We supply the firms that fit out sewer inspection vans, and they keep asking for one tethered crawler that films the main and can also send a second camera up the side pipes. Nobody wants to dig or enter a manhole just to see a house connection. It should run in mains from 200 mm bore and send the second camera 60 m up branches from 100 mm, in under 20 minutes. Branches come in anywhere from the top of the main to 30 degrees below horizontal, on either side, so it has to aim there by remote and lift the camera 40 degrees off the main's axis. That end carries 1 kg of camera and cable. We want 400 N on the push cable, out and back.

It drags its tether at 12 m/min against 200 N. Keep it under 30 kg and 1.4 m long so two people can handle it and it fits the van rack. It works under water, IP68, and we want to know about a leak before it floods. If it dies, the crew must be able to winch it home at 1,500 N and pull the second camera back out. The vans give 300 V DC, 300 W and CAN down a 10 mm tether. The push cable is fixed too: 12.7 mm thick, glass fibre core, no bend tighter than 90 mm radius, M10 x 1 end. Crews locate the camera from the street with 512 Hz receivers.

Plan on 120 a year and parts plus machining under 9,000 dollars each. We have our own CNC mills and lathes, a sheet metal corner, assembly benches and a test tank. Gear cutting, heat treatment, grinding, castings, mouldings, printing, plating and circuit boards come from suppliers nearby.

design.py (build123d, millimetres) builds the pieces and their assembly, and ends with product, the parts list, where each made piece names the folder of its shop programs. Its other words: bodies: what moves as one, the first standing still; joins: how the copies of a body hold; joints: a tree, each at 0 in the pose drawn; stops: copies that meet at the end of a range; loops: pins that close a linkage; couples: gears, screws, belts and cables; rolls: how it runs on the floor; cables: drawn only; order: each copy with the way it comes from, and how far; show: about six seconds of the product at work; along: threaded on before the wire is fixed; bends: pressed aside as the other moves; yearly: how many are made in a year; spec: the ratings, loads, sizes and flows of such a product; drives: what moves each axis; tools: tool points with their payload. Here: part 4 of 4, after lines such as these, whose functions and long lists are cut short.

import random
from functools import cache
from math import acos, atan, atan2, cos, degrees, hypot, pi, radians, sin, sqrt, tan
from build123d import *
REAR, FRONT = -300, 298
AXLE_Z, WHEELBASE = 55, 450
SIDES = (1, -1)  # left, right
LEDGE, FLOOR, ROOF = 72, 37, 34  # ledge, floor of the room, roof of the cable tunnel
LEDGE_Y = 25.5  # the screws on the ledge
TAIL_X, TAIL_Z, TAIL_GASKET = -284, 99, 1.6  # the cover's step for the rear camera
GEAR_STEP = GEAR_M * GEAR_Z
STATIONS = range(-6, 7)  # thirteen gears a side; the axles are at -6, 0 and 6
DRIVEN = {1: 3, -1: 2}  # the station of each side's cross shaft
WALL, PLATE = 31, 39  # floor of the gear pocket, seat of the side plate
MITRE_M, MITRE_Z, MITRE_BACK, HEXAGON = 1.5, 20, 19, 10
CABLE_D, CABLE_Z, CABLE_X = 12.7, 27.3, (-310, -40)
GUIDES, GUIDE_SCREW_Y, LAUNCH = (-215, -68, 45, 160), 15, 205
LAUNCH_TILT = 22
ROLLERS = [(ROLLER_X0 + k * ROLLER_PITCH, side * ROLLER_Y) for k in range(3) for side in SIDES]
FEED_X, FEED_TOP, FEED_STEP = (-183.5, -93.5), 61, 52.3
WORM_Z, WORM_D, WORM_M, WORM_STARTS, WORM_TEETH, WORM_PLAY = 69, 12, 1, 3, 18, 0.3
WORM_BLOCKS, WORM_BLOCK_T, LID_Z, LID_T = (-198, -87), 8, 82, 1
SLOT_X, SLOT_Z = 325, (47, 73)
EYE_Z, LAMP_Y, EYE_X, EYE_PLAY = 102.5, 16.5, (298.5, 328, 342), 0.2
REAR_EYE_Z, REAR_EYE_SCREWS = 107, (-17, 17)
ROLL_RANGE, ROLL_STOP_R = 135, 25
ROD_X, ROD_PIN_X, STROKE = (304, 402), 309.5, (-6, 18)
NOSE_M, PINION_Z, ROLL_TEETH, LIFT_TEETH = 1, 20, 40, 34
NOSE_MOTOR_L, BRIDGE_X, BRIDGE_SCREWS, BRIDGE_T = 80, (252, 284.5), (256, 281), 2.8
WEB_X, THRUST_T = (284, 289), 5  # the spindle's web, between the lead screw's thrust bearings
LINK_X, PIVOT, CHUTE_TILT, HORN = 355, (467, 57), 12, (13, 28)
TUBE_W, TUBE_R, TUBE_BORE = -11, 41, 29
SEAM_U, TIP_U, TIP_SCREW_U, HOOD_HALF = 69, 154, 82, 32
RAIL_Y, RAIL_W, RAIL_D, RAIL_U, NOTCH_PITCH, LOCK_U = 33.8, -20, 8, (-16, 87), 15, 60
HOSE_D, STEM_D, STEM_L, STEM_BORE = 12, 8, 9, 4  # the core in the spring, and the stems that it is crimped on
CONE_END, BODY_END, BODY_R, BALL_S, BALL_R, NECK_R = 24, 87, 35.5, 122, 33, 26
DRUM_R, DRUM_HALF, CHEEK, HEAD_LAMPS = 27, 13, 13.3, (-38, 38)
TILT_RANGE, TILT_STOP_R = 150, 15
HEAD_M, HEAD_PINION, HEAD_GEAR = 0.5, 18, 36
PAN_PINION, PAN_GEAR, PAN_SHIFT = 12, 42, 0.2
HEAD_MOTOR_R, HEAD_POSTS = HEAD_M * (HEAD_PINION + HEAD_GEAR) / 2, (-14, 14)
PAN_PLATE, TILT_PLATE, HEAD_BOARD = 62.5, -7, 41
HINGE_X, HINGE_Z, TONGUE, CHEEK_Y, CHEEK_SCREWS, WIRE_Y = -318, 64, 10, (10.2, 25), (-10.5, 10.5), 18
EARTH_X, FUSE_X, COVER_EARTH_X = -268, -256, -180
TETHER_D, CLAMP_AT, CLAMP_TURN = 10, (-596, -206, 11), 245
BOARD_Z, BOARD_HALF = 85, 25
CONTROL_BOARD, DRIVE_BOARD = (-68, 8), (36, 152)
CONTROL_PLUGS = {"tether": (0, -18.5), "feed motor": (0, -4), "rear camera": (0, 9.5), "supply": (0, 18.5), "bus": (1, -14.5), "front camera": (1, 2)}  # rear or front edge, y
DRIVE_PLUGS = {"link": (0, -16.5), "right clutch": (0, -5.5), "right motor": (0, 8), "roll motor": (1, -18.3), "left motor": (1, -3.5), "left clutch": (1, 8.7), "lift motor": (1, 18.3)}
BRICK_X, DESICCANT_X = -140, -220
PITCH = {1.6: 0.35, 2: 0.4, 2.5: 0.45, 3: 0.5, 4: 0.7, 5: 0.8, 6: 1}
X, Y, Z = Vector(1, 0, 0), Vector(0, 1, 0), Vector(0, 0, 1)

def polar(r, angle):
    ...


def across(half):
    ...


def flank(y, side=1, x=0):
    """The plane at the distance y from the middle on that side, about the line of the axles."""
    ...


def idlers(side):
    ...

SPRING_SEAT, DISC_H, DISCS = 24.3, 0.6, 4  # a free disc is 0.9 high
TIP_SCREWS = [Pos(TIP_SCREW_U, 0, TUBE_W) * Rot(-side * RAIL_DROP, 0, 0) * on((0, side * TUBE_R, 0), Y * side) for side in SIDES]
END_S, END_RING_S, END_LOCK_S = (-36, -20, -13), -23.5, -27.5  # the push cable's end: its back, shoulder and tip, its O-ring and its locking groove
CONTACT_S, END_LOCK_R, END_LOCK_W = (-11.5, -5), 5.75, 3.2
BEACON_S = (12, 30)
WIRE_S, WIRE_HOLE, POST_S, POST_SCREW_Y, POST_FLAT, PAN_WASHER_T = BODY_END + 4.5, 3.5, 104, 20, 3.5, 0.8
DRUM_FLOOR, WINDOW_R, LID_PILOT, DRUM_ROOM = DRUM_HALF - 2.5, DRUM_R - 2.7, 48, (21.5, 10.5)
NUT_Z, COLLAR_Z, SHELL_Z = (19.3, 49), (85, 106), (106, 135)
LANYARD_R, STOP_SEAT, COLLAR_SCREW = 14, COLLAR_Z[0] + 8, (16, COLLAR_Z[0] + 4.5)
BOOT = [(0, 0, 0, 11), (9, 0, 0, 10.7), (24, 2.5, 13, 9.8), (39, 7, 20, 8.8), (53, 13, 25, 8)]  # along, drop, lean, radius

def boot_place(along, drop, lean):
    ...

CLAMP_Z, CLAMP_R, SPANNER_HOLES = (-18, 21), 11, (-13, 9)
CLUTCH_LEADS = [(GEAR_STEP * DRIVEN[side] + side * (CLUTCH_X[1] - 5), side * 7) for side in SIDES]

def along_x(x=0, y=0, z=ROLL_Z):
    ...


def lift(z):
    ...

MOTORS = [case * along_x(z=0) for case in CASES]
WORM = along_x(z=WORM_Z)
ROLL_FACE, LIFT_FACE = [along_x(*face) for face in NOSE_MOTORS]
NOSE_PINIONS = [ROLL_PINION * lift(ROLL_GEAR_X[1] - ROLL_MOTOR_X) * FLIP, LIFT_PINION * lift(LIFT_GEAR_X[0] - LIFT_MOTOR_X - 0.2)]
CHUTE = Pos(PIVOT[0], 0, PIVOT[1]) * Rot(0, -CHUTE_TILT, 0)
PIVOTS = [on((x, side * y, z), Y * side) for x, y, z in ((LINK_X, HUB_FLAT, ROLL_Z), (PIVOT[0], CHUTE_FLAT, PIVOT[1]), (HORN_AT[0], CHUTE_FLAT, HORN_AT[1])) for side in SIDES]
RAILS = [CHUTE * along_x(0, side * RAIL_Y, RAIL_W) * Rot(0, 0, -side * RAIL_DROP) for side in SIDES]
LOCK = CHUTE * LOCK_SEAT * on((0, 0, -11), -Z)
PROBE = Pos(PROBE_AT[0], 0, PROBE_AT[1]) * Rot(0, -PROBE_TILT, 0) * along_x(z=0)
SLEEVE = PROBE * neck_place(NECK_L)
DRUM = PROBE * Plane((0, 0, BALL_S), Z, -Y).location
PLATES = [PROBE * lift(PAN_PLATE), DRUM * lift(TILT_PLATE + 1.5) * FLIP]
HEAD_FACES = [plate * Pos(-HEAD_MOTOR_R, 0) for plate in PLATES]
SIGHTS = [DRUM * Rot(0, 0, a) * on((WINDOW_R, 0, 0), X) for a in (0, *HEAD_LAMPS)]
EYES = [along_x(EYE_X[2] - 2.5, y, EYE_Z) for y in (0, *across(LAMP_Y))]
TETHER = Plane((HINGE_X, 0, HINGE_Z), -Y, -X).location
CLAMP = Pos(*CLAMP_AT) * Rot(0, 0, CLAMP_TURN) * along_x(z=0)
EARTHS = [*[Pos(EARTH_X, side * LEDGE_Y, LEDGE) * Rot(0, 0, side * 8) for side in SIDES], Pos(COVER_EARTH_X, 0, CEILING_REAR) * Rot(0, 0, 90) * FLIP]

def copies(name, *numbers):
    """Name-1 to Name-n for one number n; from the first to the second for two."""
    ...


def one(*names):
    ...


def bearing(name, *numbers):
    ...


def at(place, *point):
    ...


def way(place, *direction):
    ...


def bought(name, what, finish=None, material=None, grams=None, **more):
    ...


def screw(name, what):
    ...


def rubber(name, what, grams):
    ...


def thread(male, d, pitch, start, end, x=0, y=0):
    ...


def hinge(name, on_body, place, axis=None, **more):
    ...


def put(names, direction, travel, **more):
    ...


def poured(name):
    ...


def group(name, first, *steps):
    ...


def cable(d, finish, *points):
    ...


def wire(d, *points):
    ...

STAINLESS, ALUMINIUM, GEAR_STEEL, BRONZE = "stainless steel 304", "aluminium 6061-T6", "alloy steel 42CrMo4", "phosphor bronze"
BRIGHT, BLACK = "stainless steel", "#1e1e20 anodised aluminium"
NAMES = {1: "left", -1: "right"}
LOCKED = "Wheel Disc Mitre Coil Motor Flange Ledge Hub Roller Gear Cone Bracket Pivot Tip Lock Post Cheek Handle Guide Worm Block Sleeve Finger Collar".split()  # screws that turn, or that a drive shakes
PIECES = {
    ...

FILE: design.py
    **{f"{name} bearing {ring}": {"bought": f"BEARING {number}"} for name, number in (("Axle", 6902), ("Drive", 6901), ("Small", 688), ("Thin", 6801), ("Roll", 6805), ("Pinion", 6001), ("Roller", 6900)) for ring in ("inner", "outer")},
    **bought("Idler bush", "wrapped composite bush 6 x 8 x 6", "bronze", "steel", 1), **bought("Rod bush", "wrapped composite bush 16 x 18 x 10", "bronze", "steel", 4),
    **bought("Tilt bush", "plastic plain bush 8 x 10 x 6", "#d8d0a0 plastic", "acetal (POM)", 0.3), **bought("Thrust pad", "bronze thrust disc 24 x 0.4", "bronze", BRONZE, 1.6),
    **rubber("Wiper", "wiper rubber, L section 6 x 4, cut to length", 0.1), **rubber("Tether gland", "cable gland seal for a 10 mm cable, nbr", 0.4), **rubber("Lead grommet", "rubber grommet 2 x 4 x 6", 0.1),
    **rubber("Swivel grommet", "rubber grommet 6.6 x 8 x 6", 0.2), **rubber("Drum grommet", "rubber grommet 6 x 8 x 2", 0.05), **rubber("Wire sleeve", "rubber cable sleeve 5 x 6, cut to length", 0.3),
    **rubber("Cover cord", "O-ring cord 2 mm, NBR, spliced", 5), **rubber("Side cord", "O-ring cord 1.5 mm, NBR, spliced", 2),
    **rubber("Axle seal", "rotary shaft seal 15 x 26 x 7, duo with two opposed lips, nbr", 6), **rubber("Roll seal", "rotary shaft seal 28 x 40 x 7, duo with two opposed lips, nbr", 11),
    **rubber("Roller seal", "rotary shaft seal 12 x 22 x 7, duo with two opposed lips, nbr", 4.5), **rubber("Pan seal", "rotary shaft seal 14 x 22 x 3.5, its lip toward the water, nbr", 1.5),
    **{name: {"bought": f"ORING {size}", "material": "rubber NBR"} for name, size in (("Rod seal", "15.5x3.5"), ("Tongue ring", "12x1.5"), ("Carrier ring", "36x1.5"), ("Nose ring", "47x1.5"), ("Wire ring", "8x1.5"),
                                                                                      ("Cap ring", "53.4x1.5"), ("Post ring", "6.3x1"), ("Pin ring", "9.35x1.5"), ("Plug ring", "15.35x1.5"),
                                                                                      ("Valve ring", "6x1"), ("Cone ring", "20x1.5"), ("Cable end ring", "10x1.5"))},
    **bought("Head motor screw", "countersunk screw DIN 965 M1.6 x 4", BRIGHT, STAINLESS, 0.07, threads=[thread(True, 1.6, 0.35, -1, -4)]),
    **bought("Idler pin", "ISO2338 6x14"), **bought("Guide pin", "ISO2338 4x8"), **screw("Fork pin", "ISO2338 5x24"), **bought("Mitre clip", "DIN6799 7"),
    **screw("Locating pin", "ISO2338 3x8"), **screw("Roll stop pin", "ISO2338 4x12"), **screw("Tilt stop pin", "ISO2338 3x6"),
    **bought("Bearing spacer", "spacer ring 12 x 15 x 2.5", "steel", "steel", 1.2), **bought("Roll shim", "shim ring 25 x 28.6 x 0.5", "steel", "steel", 0.6),
    **bought("Spindle clip", "shaft circlip DIN 471 25 x 1.2", "blackened steel", "spring steel", 2, flexible=True), **bought("Board standoff", "STANDOFF M2.5x5"),
    **bought("Wheel washer", "large washer ISO 7093 M6", BRIGHT, STAINLESS, 2.8), **bought("Mitre washer", "large washer ISO 7093 M4", "steel", "steel", 0.8),
    **bought("Gear washer", "large washer ISO 7093 M3", "steel", "steel", 0.4), **bought("Roller washer", "large washer ISO 7093 M4", BRIGHT, STAINLESS, 0.8), **screw("Finger washer", "ISO7089 M4"),
    **{name: {"bought": f"round spacer {size}", "finish": "aluminium", "material": "aluminium", "grams": 0.3} for name, size in (("Tray spacer", "3.2 x 5 x 8"), ("Plate spacer", "2.2 x 4 x 6"), ("Head board spacer", "2.2 x 4 x 20"))},
    **{k: v for name, what in (
        ("Cover screw", "ISO4762 M4x10"), ("Handle screw", "ISO10642 M5x12"), ("Fuse screw", "ISO4762 M3x8"), ("Rear camera screw", "ISO4762 M3x10"), ("Plate screw", "ISO10642 M3x8"),
        ("Carrier screw", "ISO10642 M3x10"), ("Disc screw", "ISO10642 M3x10"), ("Wheel screw", "ISO7380 M6x12"), ("Mitre screw", "ISO7380 M4x8"), ("Coil screw", "ISO4026 M3x5"),
        ("Motor screw", "ISO10642 M3x8"), ("Flange screw", "ISO4762 M3x10"), ("Ledge screw", "ISO4762 M3x10"), ("Hub screw", "ISO4026 M3x4"), ("Roller bolt", "ISO4017 M4x25"),
        ("Gear screw", "ISO4762 M3x6"), ("Nose screw", "ISO4762 M4x16"), ("Slot screw", "ISO10642 M3x8"), ("Camera screw", "ISO4762 M3x35"), ("Cone screw", "ISO4762 M3x10"),
        ("Bracket screw", "ISO10642 M2x6"), ("Pivot screw", "ISO7380 M5x20"), ("Tip screw", "ISO10642 M3x8"), ("Lock screw", "ISO4026 M4x8"), ("Post screw", "ISO4026 M4x25"), ("Guide screw", "ISO10642 M3x14"), ("Earth screw", "ISO4762 M3x6"),
        ("Stack screw", "ISO4762 M2x35"), ("Drum screw", "ISO4762 M2x4"), ("Finger screw", "ISO4762 M4x16"), ("Cheek screw", "ISO4762 M3x25"), ("Tray screw", "ISO7380 M3x16"),
        ("Worm screw", "ISO4026 M4x4"), ("Block screw", "ISO4762 M3x16"), ("Sleeve screw", "ISO4026 M3x3"), ("Collar screw", "ISO4026 M3x8"), ("Test screw", "ISO7380 M3x5"), ("Mount screw", "ISO4762 M4x6"),
        ("Board screw", "ISO4762 M2.5x6"), ("Converter screw", "ISO4762 M3x12")) for k, v in screw(name, what + " with locking patch" * (name.split()[0] in LOCKED)).items()},
}

BODIES, JOINTS, COUPLES, JOINS, ORDER = {"hull": ["Hull-1"]}, [], [], [], [{"put": ["Hull-1"]}]
GEARS = {}  # (side, station): its body and the copy that has its teeth

# the axles are pressed in while the hull is empty, against an anvil in its room that backs each inner ring
for s, side in enumerate(SIDES):
    ORDER += [put(bearing("Axle", 3 * s + 1, 3 * s + 2, 3 * s + 3), Y * side, 25), put(copies("Axle", 3 * s + 1, 3 * s + 3), Y * side, 25)]

# the two flanks
for s, side in enumerate(SIDES):
    name, out, inward = NAMES[side], Y * side, Y * -side
    for a, label in enumerate(("rear wheel", "wheels", "front wheel")):
        n, t = 3 * s + a + 1, 2 * s + a
        wheel_parts = [f"Wheel hub-{t}", f"Tyre-{t}", f"Wheel disc-{t}", *copies("Disc screw", 5 * t - 4, 5 * t)] if a else [f"Grit wheel-{s + 1}", f"Carbide grit-{s + 1}"]
        BODIES[f"{name} {label}"] = [f"Axle-{n}", f"Axle bearing inner-{n}", f"Axle bearing inner-{n + 6}", f"Wheel washer-{n}", f"Wheel screw-{n}", *wheel_parts]
        GEARS[side, 6 * a - 6] = f"{name} {label}", f"Axle-{n}"
        JOINS += [[f"Axle bearing outer-{n}", "Hull-1", "press"], [f"Axle bearing outer-{n + 6}", f"Seal carrier-{n}", "press"], [f"Axle seal-{n}", f"Seal carrier-{n}", "press"],
                  [f"Axle bearing inner-{n}", f"Axle-{n}", "press"], [f"Axle bearing inner-{n + 6}", f"Axle-{n}", "press"]]
    for i, k in enumerate(idlers(side), 9 * s + 1):
        BODIES[f"idler {i}"] = [f"Idler-{i}", f"Idler bush-{i}"]
        GEARS[side, k] = f"idler {i}", f"Idler-{i}"
        JOINS += [[f"Idler bush-{i}", f"Idler-{i}", "press"], [f"Idler pin-{i}", "Hull-1", "press"]]
    n = s + 1
    plate_pins, flange_pins, case_pin = copies("Locating pin", 2 * n - 1, 2 * n), copies("Locating pin", 2 * n + 3, 2 * n + 4), f"Locating pin-{n + 10}"
    BODIES[f"{name} cross shaft"] = [f"Cross shaft-{n}", f"Mitre gear-{n}", f"Mitre clip-{n}", f"Thrust pad-{n}", f"Drive bearing inner-{n}", f"Small bearing inner-{n + 6}"]
    # the clutch is shut; without current it parts the motor from the pinion shaft and the wheels run free
    BODIES[f"{name} motor"] = [f"{piece}-{n}" for piece in ("Drive motor shaft", "Clutch rotor", "Clutch armature", "Pinion shaft", "Pinion bearing inner", "Bearing spacer", "Mitre washer", "Mitre screw")] + [f"Mitre gear-{n + 2}", f"Drive bearing inner-{n + 2}"]
    GEARS[side, DRIVEN[side]] = f"{name} cross shaft", f"Cross shaft-{n}"
    for k in sorted(STATIONS, key=abs):
        JOINTS.append(hinge(GEARS[side, k][0], "hull", flank(WALL + 4, side, GEAR_STEP * k).location, [0, 1, 0]))
        if k:
            follower, driver = GEARS[side, k], GEARS[side, k - (1 if k > 0 else -1)]
            COUPLES.append({"follows": follower[0], "drive": driver[0], "ratio": -1, "between": [follower[1], driver[1]]})
    JOINTS.append(hinge(f"{name} motor", "hull", MOTORS[s] * lift(MITRE_BACK + 3), [1, 0, 0]))
    COUPLES.append({"follows": f"{name} motor", "drive": f"{name} cross shaft", "ratio": -1, "between": [f"Mitre gear-{n + 2}", f"Mitre gear-{n}"]})
    JOINS += [[f"Drive bearing outer-{n}", "Hull-1", "press"], [f"Drive bearing outer-{n + 2}", f"Gear case-{n}", "press"], [f"Small bearing outer-{n + 6}", f"Gear case-{n}", "press"],
              [f"Drive bearing inner-{n}", f"Cross shaft-{n}", "glue"], [f"Small bearing inner-{n + 6}", f"Cross shaft-{n}", "glue"], [f"Thrust pad-{n}", f"Cross shaft-{n}", "glue"],
              [f"Pinion bearing outer-{n}", f"Gear case-{n}", "press"], [f"Pinion bearing inner-{n}", f"Pinion shaft-{n}", "press"], [f"Drive bearing inner-{n + 2}", f"Pinion shaft-{n}", "press"],
              *[[pin, "Hull-1", "press"] for pin in [*plate_pins, case_pin]], *[[pin, f"Gear case-{n}", "press"] for pin in flange_pins],
              [f"Carbide grit-{n}", f"Grit wheel-{n}", "braze"], [f"Lead grommet-{n}", f"Gear case-{n}", "press"], *[[f"Tyre-{t}", f"Wheel hub-{t}", "glue"] for t in (2 * n - 1, 2 * n)]]
    ahead, behind = X * side, X * -side
    ORDER += [
        put([*bearing("Drive", n), *copies("Idler pin", 9 * s + 1, 9 * s + 9), *plate_pins], out, 25), put([case_pin], Z, 35),
        group(f"{name} motor", [f"Drive motor-{n}", f"Drive motor shaft-{n}"], put([f"Motor flange-{n}"], behind, 25), put(copies("Motor screw", 4 * n - 3, 4 * n), behind, 25)),
        group(f"{name} drive", [f"Gear case-{n}"], put(bearing("Pinion", n), behind, 45), put([f"Bearing spacer-{n}"], ahead, 40), put(bearing("Drive", n + 2), ahead, 40),
              put(bearing("Small", n + 6), out, 55), put([f"Pinion shaft-{n}"], ahead, 55), put(flange_pins, ahead, 10),
              put([f"Mitre gear-{n + 2}"], behind, 40), put([f"Mitre washer-{n}"], behind, 30), put([f"Mitre screw-{n}"], behind, 35),
              put([f"Clutch {part}-{n}" for part in ("armature", "rotor", "coil")], ahead, 30), put([f"Coil screw-{n}", f"Lead grommet-{n}"], Z, 10),
              put([f"@{name} motor"], ahead, 25), put(copies("Flange screw", 4 * n - 3, 4 * n), ahead, 110)),
        put([f"@{name} drive"], Z, 65), put(copies("Ledge screw", 4 * n - 3, 4 * n), Z, 30),
        {"put": [f"Mitre gear-{n}"], "path": [list(behind * 5), [0, 0, 65]]},  # one hand holds it in mesh while the other enters the shaft
        put([f"Cross shaft-{n}"], out, 70), put([f"Mitre clip-{n}"], Z, 50), put([f"Thrust pad-{n}"], out, 10)]
    for i in range(9 * s + 1, 9 * s + 10):
        ORDER += [group(f"idler {i}", [f"Idler-{i}"], put([f"Idler bush-{i}"], out, 10)), put([f"@idler {i}"], out, 15)]
    ORDER += [put([f"Side cord-{n}"], out, 10), put([f"Side plate-{n}"], out, 30), put(copies("Plate screw", 4 * n - 3, 4 * n), out, 12)]
    for a in range(3 * s + 1, 3 * s + 4):
        ORDER += [group(f"carrier {a}", [f"Seal carrier-{a}"], put(bearing("Axle", a + 6), inward, 10), put([f"Axle seal-{a}"], out, 10), put([f"Carrier ring-{a}"], inward, 8)), put([f"@carrier {a}"], out, 30)]
    ORDER.append(put(copies("Carrier screw", 12 * s + 1, 12 * n), out, 15))

# the push feed
BODIES["feed"] = one("Worm", "Feed motor shaft", "Worm screw") + copies("Worm bearing inner", 2)
JOINTS.append(hinge("feed", "hull", WORM * lift(WORM_BLOCKS[0]), [-1, 0, 0]))
for n, (x, y) in enumerate(ROLLERS, 1):
    BODIES[f"roller {n}"] = [f"{piece}-{n}" for piece in ("Roller shaft", "Feed roller", "Worm wheel", "Roller washer", "Roller bolt", "Gear washer", "Gear screw", "Small bearing inner", "Roller bearing inner")]
    BODIES[f"roller {n}"] += [f"Disc spring-{n + 6 * k}" for k in range(DISCS)]
    JOINTS.append(hinge(f"roller {n}", "hull", Pos(x, y, FEED_TOP - 10)))
    COUPLES.append({"follows": f"roller {n}", "drive": "feed", "ratio": (1 if y > 0 else -1) * WORM_STARTS / WORM_TEETH, "between": [f"Worm wheel-{n}", "Worm-1"]})
    JOINS += [[f"Small bearing outer-{n}", "Hull-1", "press"], [f"Roller bearing outer-{n}", "Hull-1", "press"], [f"Roller seal-{n}", "Hull-1", "press"],
              [f"Small bearing inner-{n}", f"Roller shaft-{n}", "glue"], [f"Roller bearing inner-{n}", f"Roller shaft-{n}", "glue"]]
JOINS += [pair for n in (1, 2) for pair in ([f"Worm bearing outer-{n}", f"Worm block-{n}", "press"], [f"Worm bearing inner-{n}", "Worm-1", "press"], [f"Locating pin-{n + 8}", "Worm block-1", "press"])]
JOINS += [[pin, "Hull-1", "press"] for pin in copies("Locating pin", 15, 18)]
ORDER += [
    put(bearing("Roller", *range(1, 7)), -Z, 35), put(copies("Roller seal", 6), -Z, 25), put(bearing("Small", *range(1, 7)), Z, 45), put(copies("Locating pin", 15, 18), Z, 35),
    group("feed motor", one("Feed motor", "Feed motor shaft"), put(["Motor flange-3"], X, 25), put(copies("Motor screw", 9, 12), X, 25)),
    group("front block", ["Worm block-2"], put(["Worm shim-1"], -X, 10)),
    group("worm", ["Worm block-1"], put(bearing("Worm", 1), -X, 10), put(["Worm-1"], X, 15), put(bearing("Worm", 2), X, 10), put(["@front block"], X, 10),
          put(copies("Locating pin", 9, 10), -X, 10), put(["@feed motor"], -X, 22), put(copies("Flange screw", 9, 12), -X, 100), put(["Worm screw-1"], Y, 30)),
    put(["@worm"], Z, 50), *[{"put": [f"Worm wheel-{n}"], "path": [[0, y / 6, 0], [0, 0, 40]]} for n, (x, y) in enumerate(ROLLERS, 1)],
    put(copies("Roller shaft", 6), -Z, 60), put(copies("Gear washer", 6), Z, 30), put(copies("Gear screw", 6), Z, 30), put(["Feed lid-1"], Z, 20), put(copies("Block screw", 4), Z, 35),
    put(copies("Feed roller", 6), -Z, 20), *[put(copies("Disc spring", 6 * k + 1, 6 * k + 6), -Z, 10) for k in range(DISCS)], put(copies("Roller washer", 6), -Z, 10), put(copies("Roller bolt", 6), -Z, 32),
    put(copies("Cable guide", len(GUIDES)), -Z, 15), put(copies("Guide screw", 2 * len(GUIDES)), -Z, 18)]

# nose, chute, lateral camera and tether
BODIES.update({
    "chute roll": one("Roll spindle", "Roll hub", "Roll shim", "Tolerance ring", "Roll gear", "Spindle clip", "Rod seal", "Rod wiper")
    + [*copies("Roll bearing inner", 2), *copies("Cone screw", 4), *copies("Rod bush", 2), *copies("Thrust bearing outer", 2), *copies("Pivot bush", 2), *copies("Pivot screw", 2)],
    "roll motor": ["Roll motor shaft-1", "Nose pinion-1", "Hub screw-1"],
    "lift motor": ["Lift motor shaft-1", "Nose pinion-2", "Hub screw-2"],
    "lead screw": ["Lead screw-1", "Lift gear-1", "Gear washer-7", "Gear screw-7", *copies("Thrust bearing inner", 2)],
    "chute lift": one("Push rod", "Fork", "Fork pin") + copies("Guide pin", 2),
    "chute": ["Chute-1", "Lock nut-1", *copies("Pivot insert", 4), *copies("Pivot bush", 3, 6), *copies("Pivot screw", 3, 6)],
    "left link": ["Link-1"], "right link": ["Link-2"], "tip lock": ["Lock screw-1"], "push cable": ["Push cable-1"],
    "extension": ["Scoop tip-1", *copies("Extension rod", 2), *copies("Tip screw", 2)],
    "launch": one("Camera body", "Cable sleeve", "Cable end", "Cable end ring", "Contact block", "Sleeve screw", "Cone ring", "Pan washer", "Neck spring", "Neck hose", "Tail cone", "Beacon coil",
                  "Body cap", "Cap nut", "Cap ring", "Pan seal", "Head motor plate", "Head motor", "Slip ring stator", "Camera board")
    + [*copies("Lead potting", 2), *copies("Neck ferrule", 2), *copies("Thin bearing outer", 2), *copies("Head motor screw", 2), *copies("Plate spacer", 2), *copies("Head board spacer", 2), *copies("Stack screw", 2)],
    "camera pan": one("Yoke", "Pan gear", "Slip ring rotor", "Tilt bush", "Gear post", "Post ring", "Finger cap", "Wiper")
    + [*copies("Wire potting", 2), *copies("Thin bearing inner", 2), *copies("Finger screw", 2), *copies("Finger washer", 2), *copies("Locating pin", 13, 14), *copies("Post screw", 2), *copies("Small insert", 2)],
    "pan motor": ["Pan motor shaft-1", "Pan pinion-1"],
    "camera tilt": one("Drum", "Drum lid", "Tilt stop pin", "Drum grommet", "Moisture sensor", "Lateral camera", "Lateral window") + ["Head motor plate-2", "Head motor-2", *copies("Head motor screw", 3, 4), *copies("Drum screw", 2), *copies("Lamp", 3, 4), *copies("Lamp window", 3, 4)],
    "tilt motor": ["Tilt motor shaft-1", "Head pinion-1"],
    "tether": one("Swivel", "Hinge pin", "Swivel grommet", "Socket insert", "Plug insert", "Plug body", "Plug ring", "Coupling nut", "Lanyard collar", "Collar screw", "Tether gland", "Back shell", "Boot")
    + [*copies("Pin ring", 2), *copies("Tongue ring", 2), *copies("Lanyard stop", 2)],
})
LAUNCH_WAY, FEED_TURN = way(Rot(0, -LAUNCH_TILT, 0), 1, 0, 0), 14 * 360  # so many turns of the worm run the camera clear of the scoop
JOINTS += [
    hinge("chute roll", "hull", along_x(SLOT_X), range=list(across(ROLL_RANGE))),
    hinge("roll motor", "hull", ROLL_FACE), hinge("lift motor", "hull", LIFT_FACE),
    hinge("lead screw", "hull", along_x(sum(WEB_X) / 2)),  # it runs in the spindle, so a full roll shifts the rod by 0.4, which the lift motor makes up
    {**hinge("chute lift", "chute roll", along_x(LINK_X)), "type": "slide", "range": list(STROKE)},
    hinge("chute", "chute lift", CHUTE, [0, -1, 0]), hinge("left link", "chute roll", PIVOTS[0], [0, -1, 0]), hinge("right link", "chute roll", PIVOTS[1], [0, -1, 0]),
    {**hinge("tip lock", "chute", LOCK), "type": "screw", "pitch": PITCH[4], "range": [0, 16 * 360], "comes_out": True},
    {**hinge("extension", "chute", RAILS[1] * lift(LOCK_U)), "type": "slide", "range": [0, 87], "after": {"tip lock": 720, "feed": FEED_TURN}, "comes_out": True, "holds_by": ["Lock screw-1", "Extension rod-2"]},
    # camera and push cable run out 61 m along the branch
    {**hinge("launch", "chute", SLEEVE * lift(END_S[0] + 3), LAUNCH_WAY), "type": "slide", "range": [0, LAUNCH], "comes_out": True},
    {**hinge("push cable", "hull", along_x(GUIDES[0], 0, CABLE_Z)), "type": "slide", "range": [0, LAUNCH]},
    hinge("camera pan", "launch", PROBE * lift(77)), hinge("pan motor", "launch", HEAD_FACES[0]),
    hinge("camera tilt", "camera pan", DRUM, range=list(across(TILT_RANGE))), hinge("tilt motor", "camera tilt", HEAD_FACES[1], way(DRUM)),
    hinge("tether", "hull", TETHER, [0, 1, 0], range=[0, 90], holds_by="load"),  # the tether's pull swings it
]
COUPLES += [
    {"follows": "roll motor", "drive": "chute roll", "ratio": -ROLL_TEETH / PINION_Z, "between": ["Nose pinion-1", "Roll gear-1"]},
    {"follows": "lead screw", "drive": "chute lift", "ratio": -360 / PITCH[6], "between": ["Lead screw-1", "Push rod-1"]},
    {"follows": "lift motor", "drive": "lead screw", "ratio": -LIFT_TEETH / PINION_Z, "between": ["Nose pinion-2", "Lift gear-1"]},
    {"follows": "push cable", "drive": "roller 6", "between": ["Push cable-1", "Feed roller-6"], "friction": True},
    {"follows": "launch", "drive": "push cable", "ratio": 1, "cable": True},
    {"follows": "pan motor", "drive": "camera pan", "ratio": -PAN_GEAR / PAN_PINION, "between": ["Pan pinion-1", "Pan gear-1"]},
    {"follows": "tilt motor", "drive": "camera tilt", "ratio": HEAD_GEAR / HEAD_PINION, "between": ["Head pinion-1", "Gear post-1"]},
]
JOINS += [[f"{a}-1" if a[-1].isalpha() else a, f"{b}-1" if b[-1].isalpha() else b, how] for a, b, how in (
    ("Ribbed panel", "Top cover", "glue"), ("Desiccant", "Top cover", "glue"), ("Rear camera", "Rear camera housing", "glue"), ("Rear window", "Rear camera housing", "glue"),
    ("Front camera", "Front camera housing", "glue"), ("Front window", "Front camera housing", "glue"), ("Lateral camera", "Drum", "glue"), ("Lateral window", "Drum", "glue"),
    *[(f"{piece}-{n}", "Front camera housing" if n < 3 else "Drum", "glue") for piece in ("Lamp", "Lamp window") for n in range(1, 5)],
    *[pair for n in (1, 2) for pair in ((f"Roll bearing outer-{n}", "Nose block", "press"), (f"Roll bearing inner-{n}", "Roll spindle", "press"), (f"Rod bush-{n}", "Roll spindle", "press"),
                                        (f"Guide pin-{n}", "Push rod", "press"), (f"Thin bearing outer-{n}", "Body cap", "press"), (f"Thin bearing inner-{n}", "Yoke", "press"))],
    ("Roll seal", "Nose block", "press"), ("Rod wiper", "Roll spindle", "press"), ("Fork pin", "Fork", "press"), ("Tolerance ring", "Roll gear", "press"), ("Tolerance ring", "Roll spindle", "press"),
    ("Roll stop pin", "Nose block", "press"), ("Tilt stop pin", "Drum", "press"), *[(name, "Yoke", "press") for name in copies("Locating pin", 13, 14)],
    ("Lead potting-1", "Cable sleeve", "glue"), ("Lead potting-2", "Tail cone", "glue"), ("Wire potting-1", "Yoke", "glue"), ("Wire potting-2", "Gear post", "glue"),
    ("Drum grommet", "Head motor plate-2", "press"), ("Moisture sensor", "Head motor plate-2", "glue"), ("Swivel grommet", "Swivel", "press"), *[(f"Wire sleeve-{n}", f"Hinge cheek-{n}", "press") for n in (1, 2)],
    *[(name, "Tray", "press") for name in copies("Board standoff", 8)],
    ("Neck hose", "Tail cone", "crimp"), ("Neck hose", "Cable sleeve", "crimp"), *[(name, "Neck hose", "crimp") for name in copies("Neck ferrule", 2)],
    ("Contact block", "Cable sleeve", "glue"), ("Beacon coil", "Tail cone", "glue"), ("Pan seal", "Body cap", "press"), ("Pan gear", "Yoke", "press"),
    ("Pan pinion", "Pan motor shaft", "glue"), ("Head pinion", "Tilt motor shaft", "glue"), ("Slip ring stator", "Head motor plate", "glue"), ("Slip ring rotor", "Yoke", "glue"),
    *[(f"Pivot insert-{n}", "Chute", "press") for n in range(1, 5)], *[(name, "Finger cap", "press") for name in copies("Small insert", 2)],
    ("Drum lid", "Drum", "glue"), ("Tilt bush", "Yoke", "press"), ("Wiper", "Yoke", "glue"),
    ("Hinge pin", "Swivel", "press"), ("Socket insert", "Swivel", "glue"), ("Plug insert", "Plug body", "glue"), ("Boot", "Back shell", "press"))]

FORWARD, BACK, TIP_WAY = way(PROBE), way(PROBE, 0, 0, -1), way(CHUTE, 1, 0, 0)
TOP, UNDER = way(PROBE, 0, 1, 0), way(PROBE, 0, -1, 0)

ORDER += [
    group("spindle", ["Roll spindle-1"], put(["Roll hub-1"], -X, 95), put(copies("Cone screw", 4), X, 22), put(bearing("Thrust", 2), X, 95), put(["Lead screw-1"], X, 110),
          put(bearing("Thrust", 1), -X, 15), put(["Rod bush-1"], X, 50), put(["Rod bush-2"], X, 25), put(["Rod seal-1"], X, 10), put(["Rod wiper-1"], X, 6),
          put(["Push rod-1"], X, 80), put(["Guide pin-1"], Y, 12), put(["Guide pin-2"], -Y, 12)),
    group("nose", ["Nose block-1"], put(bearing("Roll", 1), -X, 12), put(bearing("Roll", 2), X, 20), put(one("Roll seal", "Roll stop pin"), X, 12), put(["@spindle"], X, 80), put(["Roll shim-1"], -X, 25),
          put(["Tolerance ring-1"], -X, 25), put(["Roll gear-1"], -X, 25), put(["Spindle clip-1"], -X, 15), put(["Lift gear-1"], -X, 15), put(["Gear washer-7"], -X, 5), put(["Gear screw-7"], -X, 10),
          put(["Nose ring-1"], -X, 40)),
    put(["@nose"], X, 40), put(copies("Nose screw", 6), X, 60),
    group("bridge", ["Motor bridge-1"], *[step for n, motor in ((2, "Lift"), (1, "Roll")) for step in (
        put(one(f"{motor} motor", f"{motor} motor shaft"), -X, 45), put(copies("Bracket screw", 3 * n - 2, 3 * n), X, 25),
        put([f"Nose pinion-{n}"], X, 20), put([f"Hub screw-{n}"], way(NOSE_PINIONS[n - 1], 1, 0, 0), 15))]),
    put(["@bridge"], Z, 45), put(copies("Ledge screw", 9, 12), Z, 40),
    group("swivel", ["Swivel-1"], put(["Hinge pin-1"], Y, 35), put(["Tongue ring-1"], -Y, 12), put(["Tongue ring-2"], Y, 12), put(["Pin ring-1"], -Y, 10), put(["Pin ring-2"], Y, 10), put(["Swivel grommet-1"], -X, 35), put(["Socket insert-1"], -X, 25),
          put(["Hinge cheek-1"], Y, 12), put(["Hinge cheek-2"], -Y, 12), put(copies("Wire ring", 2), X, 5), put(copies("Wire sleeve", 2), X, 15)),
    put(["@swivel"], -X, 15), put(copies("Cheek screw", 4), -X, 50), put(copies("Earth lug", 2), Z, 30), put(copies("Earth screw", 2), Z, 30), put(["Fuse holder-1"], Z, 30), put(["Fuse screw-1"], Z, 35),
    put(copies("Tray spacer", 6), Z, 30), group("tray", ["Tray-1"], put(copies("Board standoff", 8), -Z, 8)), put(["@tray"], Z, 40), put(copies("Tray screw", 6), Z, 35),
    put(one("Control board", "Drive board"), Z, 30), put(copies("Board screw", 8), Z, 25),
    group("rear camera", ["Rear camera housing-1"], put(["Rear camera-1"], X, 12), put(["Rear window-1"], -X, 12), put(["Tail gasket-1"], X, 6)),
    group("front camera", ["Front camera housing-1"], put(["Front camera-1", *copies("Lamp", 2)], X, 28), put(["Front window-1", *copies("Lamp window", 2)], X, 8)),
    group("cover", ["Top cover-1"], put(["Ribbed panel-1"], Z, 12), put(one("Converter", "Desiccant"), -Z, 25), put(copies("Converter screw", 4), -Z, 25), put(["Earth lug-3"], -Z, 15), put(["Earth screw-3"], -Z, 20),
          put(["Camera gasket-1"], X, 5), put(["@front camera"], X, 10), put(copies("Camera screw", 4), X, 55), put(one("Handle", "Mount screw"), Z, 10),
          put(copies("Handle clamp", 2), Z, 60), put(copies("Handle screw", 2), Z, 60), put(["@rear camera"], -X, 20), put(copies("Rear camera screw", 2), -X, 25)),
    # the cover lies beside the hull while its five leads and its earth strap are connected; each has a loop for that
    put(["Test screw-1"], -Y, 10), put(["Cover cord-1"], Z, 30), put(["@cover"], Z, 40), put(copies("Cover screw", 14), Z, 25), group("valve", ["Fill valve-1"], put(["Valve ring-1"], Y, 10)), put(["@valve"], -Y, 14),
    *[put(names, Y * side, 12) for n, side in enumerate(SIDES, 1) for names in ([f"Slotted plate-{n}"], copies("Slot screw", 4 * n - 3, 4 * n))],
    put(["Fork-1"], X, 25), put(["Fork pin-1"], Z, 30), put(["Pivot bush-3"], -Y, 15), put(["Pivot bush-4"], Y, 15),
    group("chute", ["Chute-1"], put(["Pivot insert-1", "Pivot insert-3"], Y, 15), put(["Pivot insert-2", "Pivot insert-4"], -Y, 15), put(["Lock nut-1"], TIP_WAY, 20)),
    put(["@chute"], X, 70), put(["Pivot bush-1", "Pivot bush-5"], Y, 25), put(["Pivot bush-2", "Pivot bush-6"], -Y, 25), put(["Link-1"], Y, 25), put(["Link-2"], -Y, 25),
    put([f"Pivot screw-{n}" for n in (1, 3, 5)], Y, 30), put([f"Pivot screw-{n}" for n in (2, 4, 6)], -Y, 30),
    group("tip", ["Scoop tip-1"], put(copies("Extension rod", 2), way(CHUTE, -1, 0, 0), 25), *[put([f"Tip screw-{n}"], way(CHUTE * place), 12) for n, place in enumerate(TIP_SCREWS, 1)]),
    put(["@tip"], TIP_WAY, 90), put(["Lock screw-1"], way(LOCK), 35),
    *[step for t, n in ((1, 2), (2, 3), (3, 5), (4, 6)) for out in [Y if t < 3 else -Y] for step in (
        group(f"wheel {t}", [f"Wheel hub-{t}"], put([f"Tyre-{t}"], out, 25), put([f"Wheel disc-{t}"], out, 8), put(copies("Disc screw", 5 * t - 4, 5 * t), out, 15)), put([f"@wheel {t}"], out, 25))],
    *[step for n, side in enumerate(SIDES, 1) for step in (
        group(f"grit wheel {n}", [f"Grit wheel-{n}"], put([f"Carbide grit-{n}"], Y * side, 22)), put([f"@grit wheel {n}"], Y * side, 22),
        put(copies("Wheel washer", 3 * n - 2, 3 * n), Y * side, 12), put(copies("Wheel screw", 3 * n - 2, 3 * n), Y * side, 22))],
    *[group(f"head motor {n}", [f"Head motor-{n}", f"{motor} motor shaft-1"], put([f"Head motor plate-{n}"], way(PLATES[n - 1]), 10),
            put(copies("Head motor screw", 2 * n - 1, 2 * n), way(PLATES[n - 1]), 10), put([pinion], way(PLATES[n - 1]), 8)) for n, motor, pinion in ((1, "Pan", "Pan pinion-1"), (2, "Tilt", "Head pinion-1"))],
    group("post", ["Gear post-1"], put(["Post ring-1"], TOP, 12), poured("Wire potting-2")),
    group("drum", ["Drum-1"], put(["Tilt stop pin-1"], TOP, 8), put(["@post"], UNDER, 40), put(["@head motor 2"], UNDER, 25), put(copies("Drum screw", 2), UNDER, 25), put(one("Drum grommet", "Moisture sensor"), UNDER, 25),
          *[put([name], way(sight), 20) for sight, names in zip(SIGHTS, (one("Lateral camera", "Lateral window"), ["Lamp-3", "Lamp window-3"], ["Lamp-4", "Lamp window-4"])) for name in names], put(["Drum lid-1"], UNDER, 5)),
    group("finger", ["Finger cap-1"], put(["Small insert-1"], Y, 28), put(["Small insert-2"], -Y, 28)),
    group("head", ["Yoke-1"], poured("Wire potting-1"), put(["Tilt bush-1", *copies("Locating pin", 13, 14)], TOP, 40), put(["@drum"], TOP, 40), put(["Wiper-1"], Y, 15), put(["@finger"], TOP, 15),
          put(copies("Finger washer", 2), TOP, 25), put(copies("Finger screw", 2), TOP, 35), put(["Post screw-1"], Y, 30), put(["Post screw-2"], -Y, 30)),
    # the stem is pressed into the front bearing on a tube anvil; the rear bearing follows, pressed on both rings at once
    group("cap", ["Body cap-1"], put(bearing("Thin", 2), FORWARD, 12), put(["Pan seal-1"], FORWARD, 6), put(["Cap ring-1"], BACK, 8), put(["Cap nut-1"], FORWARD, 10), put(["Pan washer-1"], FORWARD, 5), put(["@head"], FORWARD, 25),
          put(bearing("Thin", 1), BACK, 10), put(["Pan gear-1"], BACK, 10), put(copies("Plate spacer", 2), BACK, 10), put(["@head motor 1"], BACK, 10), put(one("Slip ring stator", "Slip ring rotor"), BACK, 28),
          put(copies("Head board spacer", 2), BACK, 25), put(["Camera board-1"], BACK, 5), put(copies("Stack screw", 2), BACK, 40)),
    group("cable end", ["Cable end-1"], put(["Cable end ring-1"], way(SLEEVE), 15)),
    group("sleeve", ["Cable sleeve-1"], put(["Contact block-1"], way(SLEEVE, 0, 0, -1), 35), poured("Lead potting-1")),
    group("neck", ["Neck hose-1"], put(["Neck ferrule-1"], FORWARD, 12), put(["Neck ferrule-2"], way(SLEEVE, 0, 0, -1), 12), {"put": ["Neck spring-1"], "along": "Neck hose-1"}),
    # the spring is pushed back along the hose while each ferrule is crimped
    group("lateral camera", ["@neck"], put(["Tail cone-1"], FORWARD, 12), put(["@sleeve"], way(SLEEVE, 0, 0, -1), 12),
          poured("Lead potting-2"), put(["Beacon coil-1"], FORWARD, 24), put(["Cone ring-1"], FORWARD, 15), put(["Camera body-1"], FORWARD, 15), put(["@cap"], FORWARD, 55),
          put(["@cable end"], way(SLEEVE, 0, 0, -1), 28), put(["Sleeve screw-1"], Y, 8)),  # the cable's end is threaded through the chute first, and the camera screwed onto it
    put(["Push cable-1"], -X, 270), put(["@lateral camera"], LAUNCH_WAY, LAUNCH),
    group("collar", ["Lanyard collar-1"], put(copies("Lanyard stop", 2), X, 12)),
    group("plug", ["Plug body-1"], put(one("Plug insert", "Plug ring"), X, 12), put(["Coupling nut-1"], -X, 100), put(["@collar"], -X, 35), put(["Collar screw-1"], -Y, 15), put(["Tether gland-1"], -X, 6), put(["Back shell-1"], -X, 12), put(["Boot-1"], -X, 12)),
    put(["@plug"], -X, 20),
    group("clamp", ["Tether clamp-1"], put(["Clamp collet-1"], way(CLAMP), 15), put(["Clamp nut-1"], way(CLAMP), 26)), put(["@clamp"], Z, 30),  # it is slid along the tether before the plug is wired
]


def plug(board, place, aside=0, height=2.2, out=False):
    """The inside of a side-entry socket on the rear or front edge of a board."""
    edge, y = place
    return (board[edge] + (-3 if edge else 3), y + aside, BOARD_Z + 1.6 + height), X * (1 if bool(edge) == out else -1)


def through_hinge(side, rise=0):
    bend, z = HINGE_X + 0.5, HINGE_Z + rise
    return [("tether", (HINGE_X - 13, side * 1.2, z), X), ("tether", (bend - 6.2, side * 1.2, z), X), ("tether", (bend, side * 7.4, z), Y * side),
            ((bend, side * 12.8, z), Y * side), ((bend + 6.2, side * 19, z), X), ((REAR + 12, side * 19, z), X)]


def in_head(body, point, direction=Z):
    return body, at(PROBE, *point), way(PROBE, *direction)


def fold(x, y, z, step):
    """A service loop that lies flat: out along x, back, and out again, each lane a step further across."""
    ahead, bulge = X * (1 if x[1] > x[0] else -1), abs(step) / 2
    turn = lambda end, lane, way: [((end, lane, z), way), ((end + way.X * bulge, lane + step / 2, z), Y * step / abs(step)), ((end, lane + step, z), -way)]
    return [((x[0], y, z), ahead), *turn(x[1], y, ahead), *turn(x[0], y + step, -ahead), ((x[1], y + 2 * step, z), ahead)]


def slack_turn(r, s, start, end):
    """A loose turn of wire behind the camera board, which pays out when the cap is drawn."""
    steps = range(start, end + 1, 90)
    return [in_head("launch", (*polar(r, a), s[0] + (s[1] - s[0]) * (a - start) / (end - start)), (*polar(1, a + 90), 0)) for a in steps]


# Supply: 300 V DC 1 A down the tether, cut by the stop button at the desk, through a 2 A fuse to the converter; it floats, and the desk trips on an insulation fault.
#   Seven contacts: 300 V and its return, CAN high and low, video and its ground, and the tether's screen as earth to plug, swivel, hull and, by a strap, the cover.
# 36 V, which the converter limits to 8 A: to the drive board and the control board.
#   Drive board: left and right motor (a 3.5 A brushless stage each, limited to 2.5 A, with their Hall encoders), both clutch coils (0.14 A), roll motor (a bridge limited to 0.19 A, 6.5 N m at the chute)
#   and lift motor (a bridge limited to 0.53 A), with their encoders. Roll, lift and tilt find their zero by running slowly onto a stop.
#   Control board: feed motor (a 3.5 A brushless stage limited to 2.6 A and locked while the wheels drive, with its Hall encoder), and the roll, pressure (to 30 bar), temperature and humidity sensors.
# 12 V 0.5 A: control board to the front camera, its lamps, the rear camera and the feed stage's gates; the drive board makes its own for its gates. 5 V 0.3 A: processors, CAN, sensors.
# 12 V 0.6 A down the push cable and through the contact block to the camera board: beacon, and through the slip ring camera and lamps.
#   Its 5 V 2 A step-down feeds the pan and tilt motors (0.08 A each, 0.3 A stalled), and its 3.3 V their encoders and two moisture sensors, one on the board and one in the drum.
CABLES = [
    cable(CABLE_D, "#f07828 plastic", ("hull", (-860, -40, 7), (1, -0.02, 0)), ("hull", (-560, -12, 15), (1, 0.1, 0.07)), ("push cable", (CABLE_X[0], 0, CABLE_Z), X)),
    # A free loop from the last saddle to the chute's funnel: nothing holds it under the nose. As the chute rolls, the feed pays it out and it swings
    # sideways round the nose's rounded corner, outside the hub, into the side of the funnel. The points are those of the upright chute
    cable(CABLE_D, "#f07828 plastic", ("push cable", (CABLE_X[1], 0, CABLE_Z), X), ("hull", (GUIDES[-1] + 10, 0, CABLE_Z), X), ("hull", (290, 0, 14), (1, 0, -0.02)),
          ("chute", at(SLEEVE, 0, 0, -68), way(SLEEVE)), ("launch", at(SLEEVE, 0, 0, END_S[0]), way(SLEEVE))),
    cable(TETHER_D, "#e0322c plastic", ("tether", at(TETHER, 0, 0, 29.3), -X), ("tether", at(TETHER, 0, 0, SHELL_Z[1] + 9), -X), ("tether", at(TETHER * boot_place(*BOOT[-1][:3])), way(TETHER * boot_place(*BOOT[-1][:3]))),
          ("hull", (-558, -68, 23), (-0.2, -1, -0.2)), ("hull", at(CLAMP, 0, 0, -25), way(CLAMP)), ("hull", at(CLAMP, 0, 0, 20), way(CLAMP)), ("hull", (-700, -287, 5), (-1, -0.4, 0)), ("hull", (-860, -308, 5), (-1, 0.1, 0))),
    *[cable(3, "stainless steel", *[("hull", at(CLAMP, -side * 8, 0, z), way(CLAMP, 0, 0, -1)) for z in (CLAMP_Z[0] + 8, CLAMP_Z[0] - 6)], *bight,
            *[("tether", at(TETHER, 0, side * LANYARD_R, z), X) for z in (COLLAR_Z[1], STOP_SEAT - 6)])
      for side, bight in ((1, [("hull", (-545, -55, 42), (0.4, 1, 0.3)), ("tether", (-465, -6, 78), (1, 0.15, 0.1))]),
                          (-1, [("hull", (-475, -84, 26), (1, 1, 0.25)), ("tether", (-436, -14, 46), (0.45, 1, 0.3))]))],
    # from the socket through the hollow hinge pin: power on the left, bus and video on the right
    {**wire(1.4, *through_hinge(1, 1), ((-284.3, 19.3, 66.5), (1, 0.1, 0.8)), ((-282.2, 21, 71), (0.4, 0.5, 1)), ((EARTH_X - 11, LEDGE_Y - 1.5, LEDGE + 2), (1, 0.4, 0))), "finish": "green and yellow plastic"},
    wire(2, *through_hinge(1, -0.7), ((-281, 19, 63.3), X), ((-267, 19.5, 73), (1, 0, 1.3)), ((FUSE_X + 4, 22, LEDGE + 11), X)),
    {**wire(1.4, (at(EARTHS[1], -11, 0, 2), (-1, 0.2, 0)), ((-285, -22, 82), Z), ((-275, -23, 90), X), ((-235, -25, 94), X), ((-192, -21, 103), (1, 0.1, 0.1)), (at(EARTHS[2], -11, 0, 1.5), Y)), "finish": "green and yellow plastic"},
    wire(2, ((FUSE_X + 32, 22, LEDGE + 11), X), ((-200, 19, 89.5), X), ((BRICK_X + 35, 18, 89.5), X), ((BRICK_X + 44, 11, 94), (0, -1, 0.7)), ((BRICK_X + 35, 4, 99), -X), ((BRICK_X + 29, 4, 99), -X)),
    wire(2, *through_hinge(-1), ((-275, -19, 64), X), ((-235, -21, 89), X), ((-190, -19, 89), X), plug(CONTROL_BOARD, CONTROL_PLUGS["tether"])),
    *[wire(3.5, ((BRICK_X - 29, side * 2.5, 97), -X), ((BRICK_X - 40, side * 13, 97), Y * side), ((BRICK_X - 29, side * 23.5, 97), X), ((BRICK_X + 29, side * 23.5, 97), X), *onward)
      for side, onward in ((1, [plug(CONTROL_BOARD, CONTROL_PLUGS["supply"])]), (-1, [((-40, -14, 100), X), ((0, -12, 100), X), plug(DRIVE_BOARD, DRIVE_PLUGS["link"], 2, 5.5)]))],
    wire(2, plug(CONTROL_BOARD, CONTROL_PLUGS["bus"], out=True), plug(DRIVE_BOARD, DRIVE_PLUGS["link"], -2)),
    wire(4, ((-262, -7, 83.4), (1, 0, 0.6)), ((-240, -5, 89), X), ((-200, -4, 88.5), X), ((-110, -4, 88.5), X), plug(CONTROL_BOARD, CONTROL_PLUGS["feed motor"], 0, 3.7)),
    wire(4, ((-69, 8, 68.8), (1, 0.4, 0.5)), ((-49, 11, 74), X), ((-6, 8, 74), X), ((10, 8, 82), (1, 0, 1.1)), ((26, 8, 90.3), X), plug(DRIVE_BOARD, DRIVE_PLUGS["right motor"], 0, 3.7)),
    wire(4, ((248, -3.5, 70.6), (-1, 0, 0.4)), ((230, -3.5, 74.5), -X), ((192, -3.5, 74.5), -X), ((176, -3.5, 82.5), (-1, 0, 1.1)), ((160, -3.5, 90.3), -X), plug(DRIVE_BOARD, DRIVE_PLUGS["left motor"], 0, 3.7)),
    *[wire(1.6, ((x, y, AXLE_Z + 14.5), Z), ((x, y, 83), Z), plug(DRIVE_BOARD, DRIVE_PLUGS[f"{NAMES[side]} clutch"])) for side, (x, y) in zip(SIDES, CLUTCH_LEADS)],
    wire(3, (at(ROLL_FACE, 0, 0, -NOSE_MOTOR_L), -X), plug(DRIVE_BOARD, DRIVE_PLUGS["roll motor"])),
    wire(3, (at(LIFT_FACE, 0, 0, -NOSE_MOTOR_L), -X), plug(DRIVE_BOARD, DRIVE_PLUGS["lift motor"])),
    wire(2.5, (at(EYES[0], 0, 0, -22), -X), ((287, 0, EYE_Z), -X), ((273, 1.5, 99.8), -X), ((190, 2, 99.5), -X), *fold((135, 100), -16, 99.5, 16), ((60, 14, 99.5), -X), plug(CONTROL_BOARD, CONTROL_PLUGS["front camera"])),
    *[wire(0.9, ((EYE_X[2] - 8.5, side * LAMP_Y, z), -X), ((314, side * LAMP_Y, z), -X), ((310, side * (LAMP_Y - 4), z), Y * -side), ((310, side * 8, z), Y * -side),
           ((314, side * 4, z), X), ((EYE_X[2] - 24.5, side * 4, z), X)) for side in SIDES for z in (EYE_Z - 1, EYE_Z + 1)],
    wire(2, ((TAIL_X, 0, REAR_EYE_Z), X), ((-274, 0, REAR_EYE_Z), X), *fold((-245, -215), -13, 96, 13), ((-185, 9.5, 90.5), X), plug(CONTROL_BOARD, CONTROL_PLUGS["rear camera"])),
    # in the lateral camera: from the contact block through the hose to the board, to the beacon and the pan motor, and through the slip ring, stem, finger cap and post to the drum
    wire(2, *[("launch", at(place), way(place)) for place in (SLEEVE * lift(CONTACT_S[1]), SLEEVE * lift(STEM_L), PROBE * lift(-STEM_L), PROBE * lift(BEACON_S[1] - 1))],
         in_head("launch", (4, -4, 35), (1, -0.6, 0)), *slack_turn(9.5, (35, 37.5), 0, 270), in_head("launch", (12.5, 2, HEAD_BOARD), (0, 1, 1))),
    *[wire(1, in_head("launch", (-4.5, y, BEACON_S[1])), in_head("launch", (-6, y - 2, 34), (-1, -1, 0.5)), *slack_turn(r, (35, 37), 270, 630), in_head("launch", (11.5, y - 9, HEAD_BOARD))) for y, r in ((1, 12), (-1, 13.2))],
    *[wire(d, in_head("launch", (x, 0, HEAD_BOARD + 1.6)), in_head("launch", (x, 0, end))) for d, x, end in ((2, -HEAD_MOTOR_R, PAN_PLATE - 14.3), (2.5, 0, PAN_PLATE - 15))],
    wire(1.2, *[in_head("camera pan", *point) for point in (((0, 0, 70.5),), ((0, -1.5, WIRE_S - 4.5),), ((0, 3, WIRE_S), Y), ((0, 15, WIRE_S), Y), ((0, 26.2, 104),), ((0, 26.2, BALL_S - 4),),
                                                            ((0, 22.2, BALL_S), -Y), ((0, 6, BALL_S), -Y))], in_head("camera tilt", (0, 0, BALL_S + 6)), ("camera tilt", at(SIGHTS[0], 0, 0, -13), FORWARD)),
    wire(1, ("camera tilt", at(SIGHTS[0], 0, 0, -13), BACK), ("camera tilt", at(DRUM, -HEAD_MOTOR_R + 7.5, 0, 3), BACK)),
    wire(0.8, ("camera tilt", at(DRUM, WINDOW_R - 13, 3.2, -3.5), BACK), ("camera tilt", at(DRUM, 4, 7, TILT_PLATE + 2.3), BACK)),
    *[wire(0.8, ("camera tilt", at(DRUM, WINDOW_R - 13, side * 3, z), BACK), ("camera tilt", at(DRUM, 7, side * 7, z), way(DRUM, 0, side, 0)),
           ("camera tilt", at(DRUM * Rot(0, 0, a), WINDOW_R - 6, side * 2.5, z), way(DRUM * Rot(0, 0, a), 1, 0, 0))) for side, a in zip((-1, 1), HEAD_LAMPS) for z in (-1, 1)],
]

STOPS = [(STROKE, "chute lift", ("Guide pin", "Roll spindle")), (across(ROLL_RANGE), "chute roll", ("Roll stop pin", "Roll hub")),
         (across(TILT_RANGE), "camera tilt", ("Tilt stop pin", "Finger cap")), ((0, 90), "tether", ("Swivel", "Hull"))]

product = {
    "name": "Lateral launch sewer inspection crawler",
    "yearly": 120,
    "pieces": PIECES, "bodies": BODIES, "joins": JOINS, "joints": JOINTS, "couples": COUPLES, "order": ORDER, "cables": CABLES,
    "loops": [{"between": [f"{NAMES[side]} link", "chute"], "at": at(PIVOTS[4 + s]), "axis": [0, 1, 0]} for s, side in enumerate(SIDES)],
    "stops": [{"joint": joint, "at": end, "between": one(*pair)} for ends, joint, pair in STOPS for end in ends],
    "bends": [["Wiper-1", "Drum-1"]],
    "rolls": {"along": [1, 0, 0], "wheels": [["left wheels", "Tyre-1"], ["left front wheel", "Tyre-2"], ["right wheels", "Tyre-3"], ["right front wheel", "Tyre-4"]]},  # on a flat floor the grit wheels stand 2 clear
    "drives": [
        *[{"joint": f"{NAMES[side]} wheels", "by": [f"Drive motor-{n}", f"Drive motor shaft-{n}"], "rated": 7.3, "peak": 11, "speed": 250} for n, side in enumerate(SIDES, 1)],
        {"joint": "feed", "by": one("Feed motor", "Feed motor shaft"), "rated": 1.35, "peak": 1.6, "speed": 2310},
        {"joint": "chute roll", "by": one("Roll motor", "Roll motor shaft"), "rated": 5, "peak": 6.5, "speed": 24},
        {"joint": "chute lift", "by": one("Lift motor", "Lift motor shaft"), "rated": 1100, "peak": 1400, "speed": 1.5, "with": "chute roll"},
        {"joint": "camera pan", "by": ["Head motor-1", "Pan motor shaft-1"], "rated": 0.165, "peak": 0.26, "speed": 20},
        {"joint": "camera tilt", "by": ["Head motor-2", "Tilt motor shaft-1"], "rated": 0.095, "peak": 0.15, "speed": 36}],
    "tools": [{"on": "Scoop tip-1", "at": at(CHUTE, TIP_U, 0, TUBE_W), "payload_kg": 1}],
    "show": [{"move": {"roll": 250}, "seconds": 1.5}, {"move": {"chute lift": 10, "camera tilt": 70}, "seconds": 1}, {"move": {"chute roll": 60, "camera pan": 180}, "seconds": 1.5},
             {"move": {"feed": FEED_TURN, "camera tilt": -40}, "seconds": 2}],
    "spec": {"grams": 26200, "volts": 300, "watts": 300, "ip": 68,
             "loads": [{"on": "Scoop tip-1", "newtons": 170, "way": way(CHUTE, 0.28, 0, -0.96), "at": at(CHUTE, TIP_U - 15, 0, TUBE_W - 15)},  # 300 N of push, turned through 33 degrees
                       {"on": "Lanyard collar-1", "newtons": 1500, "way": [-1, 0, 0]}, {"in": "Hull-1", "bar": 0.5}]},
}
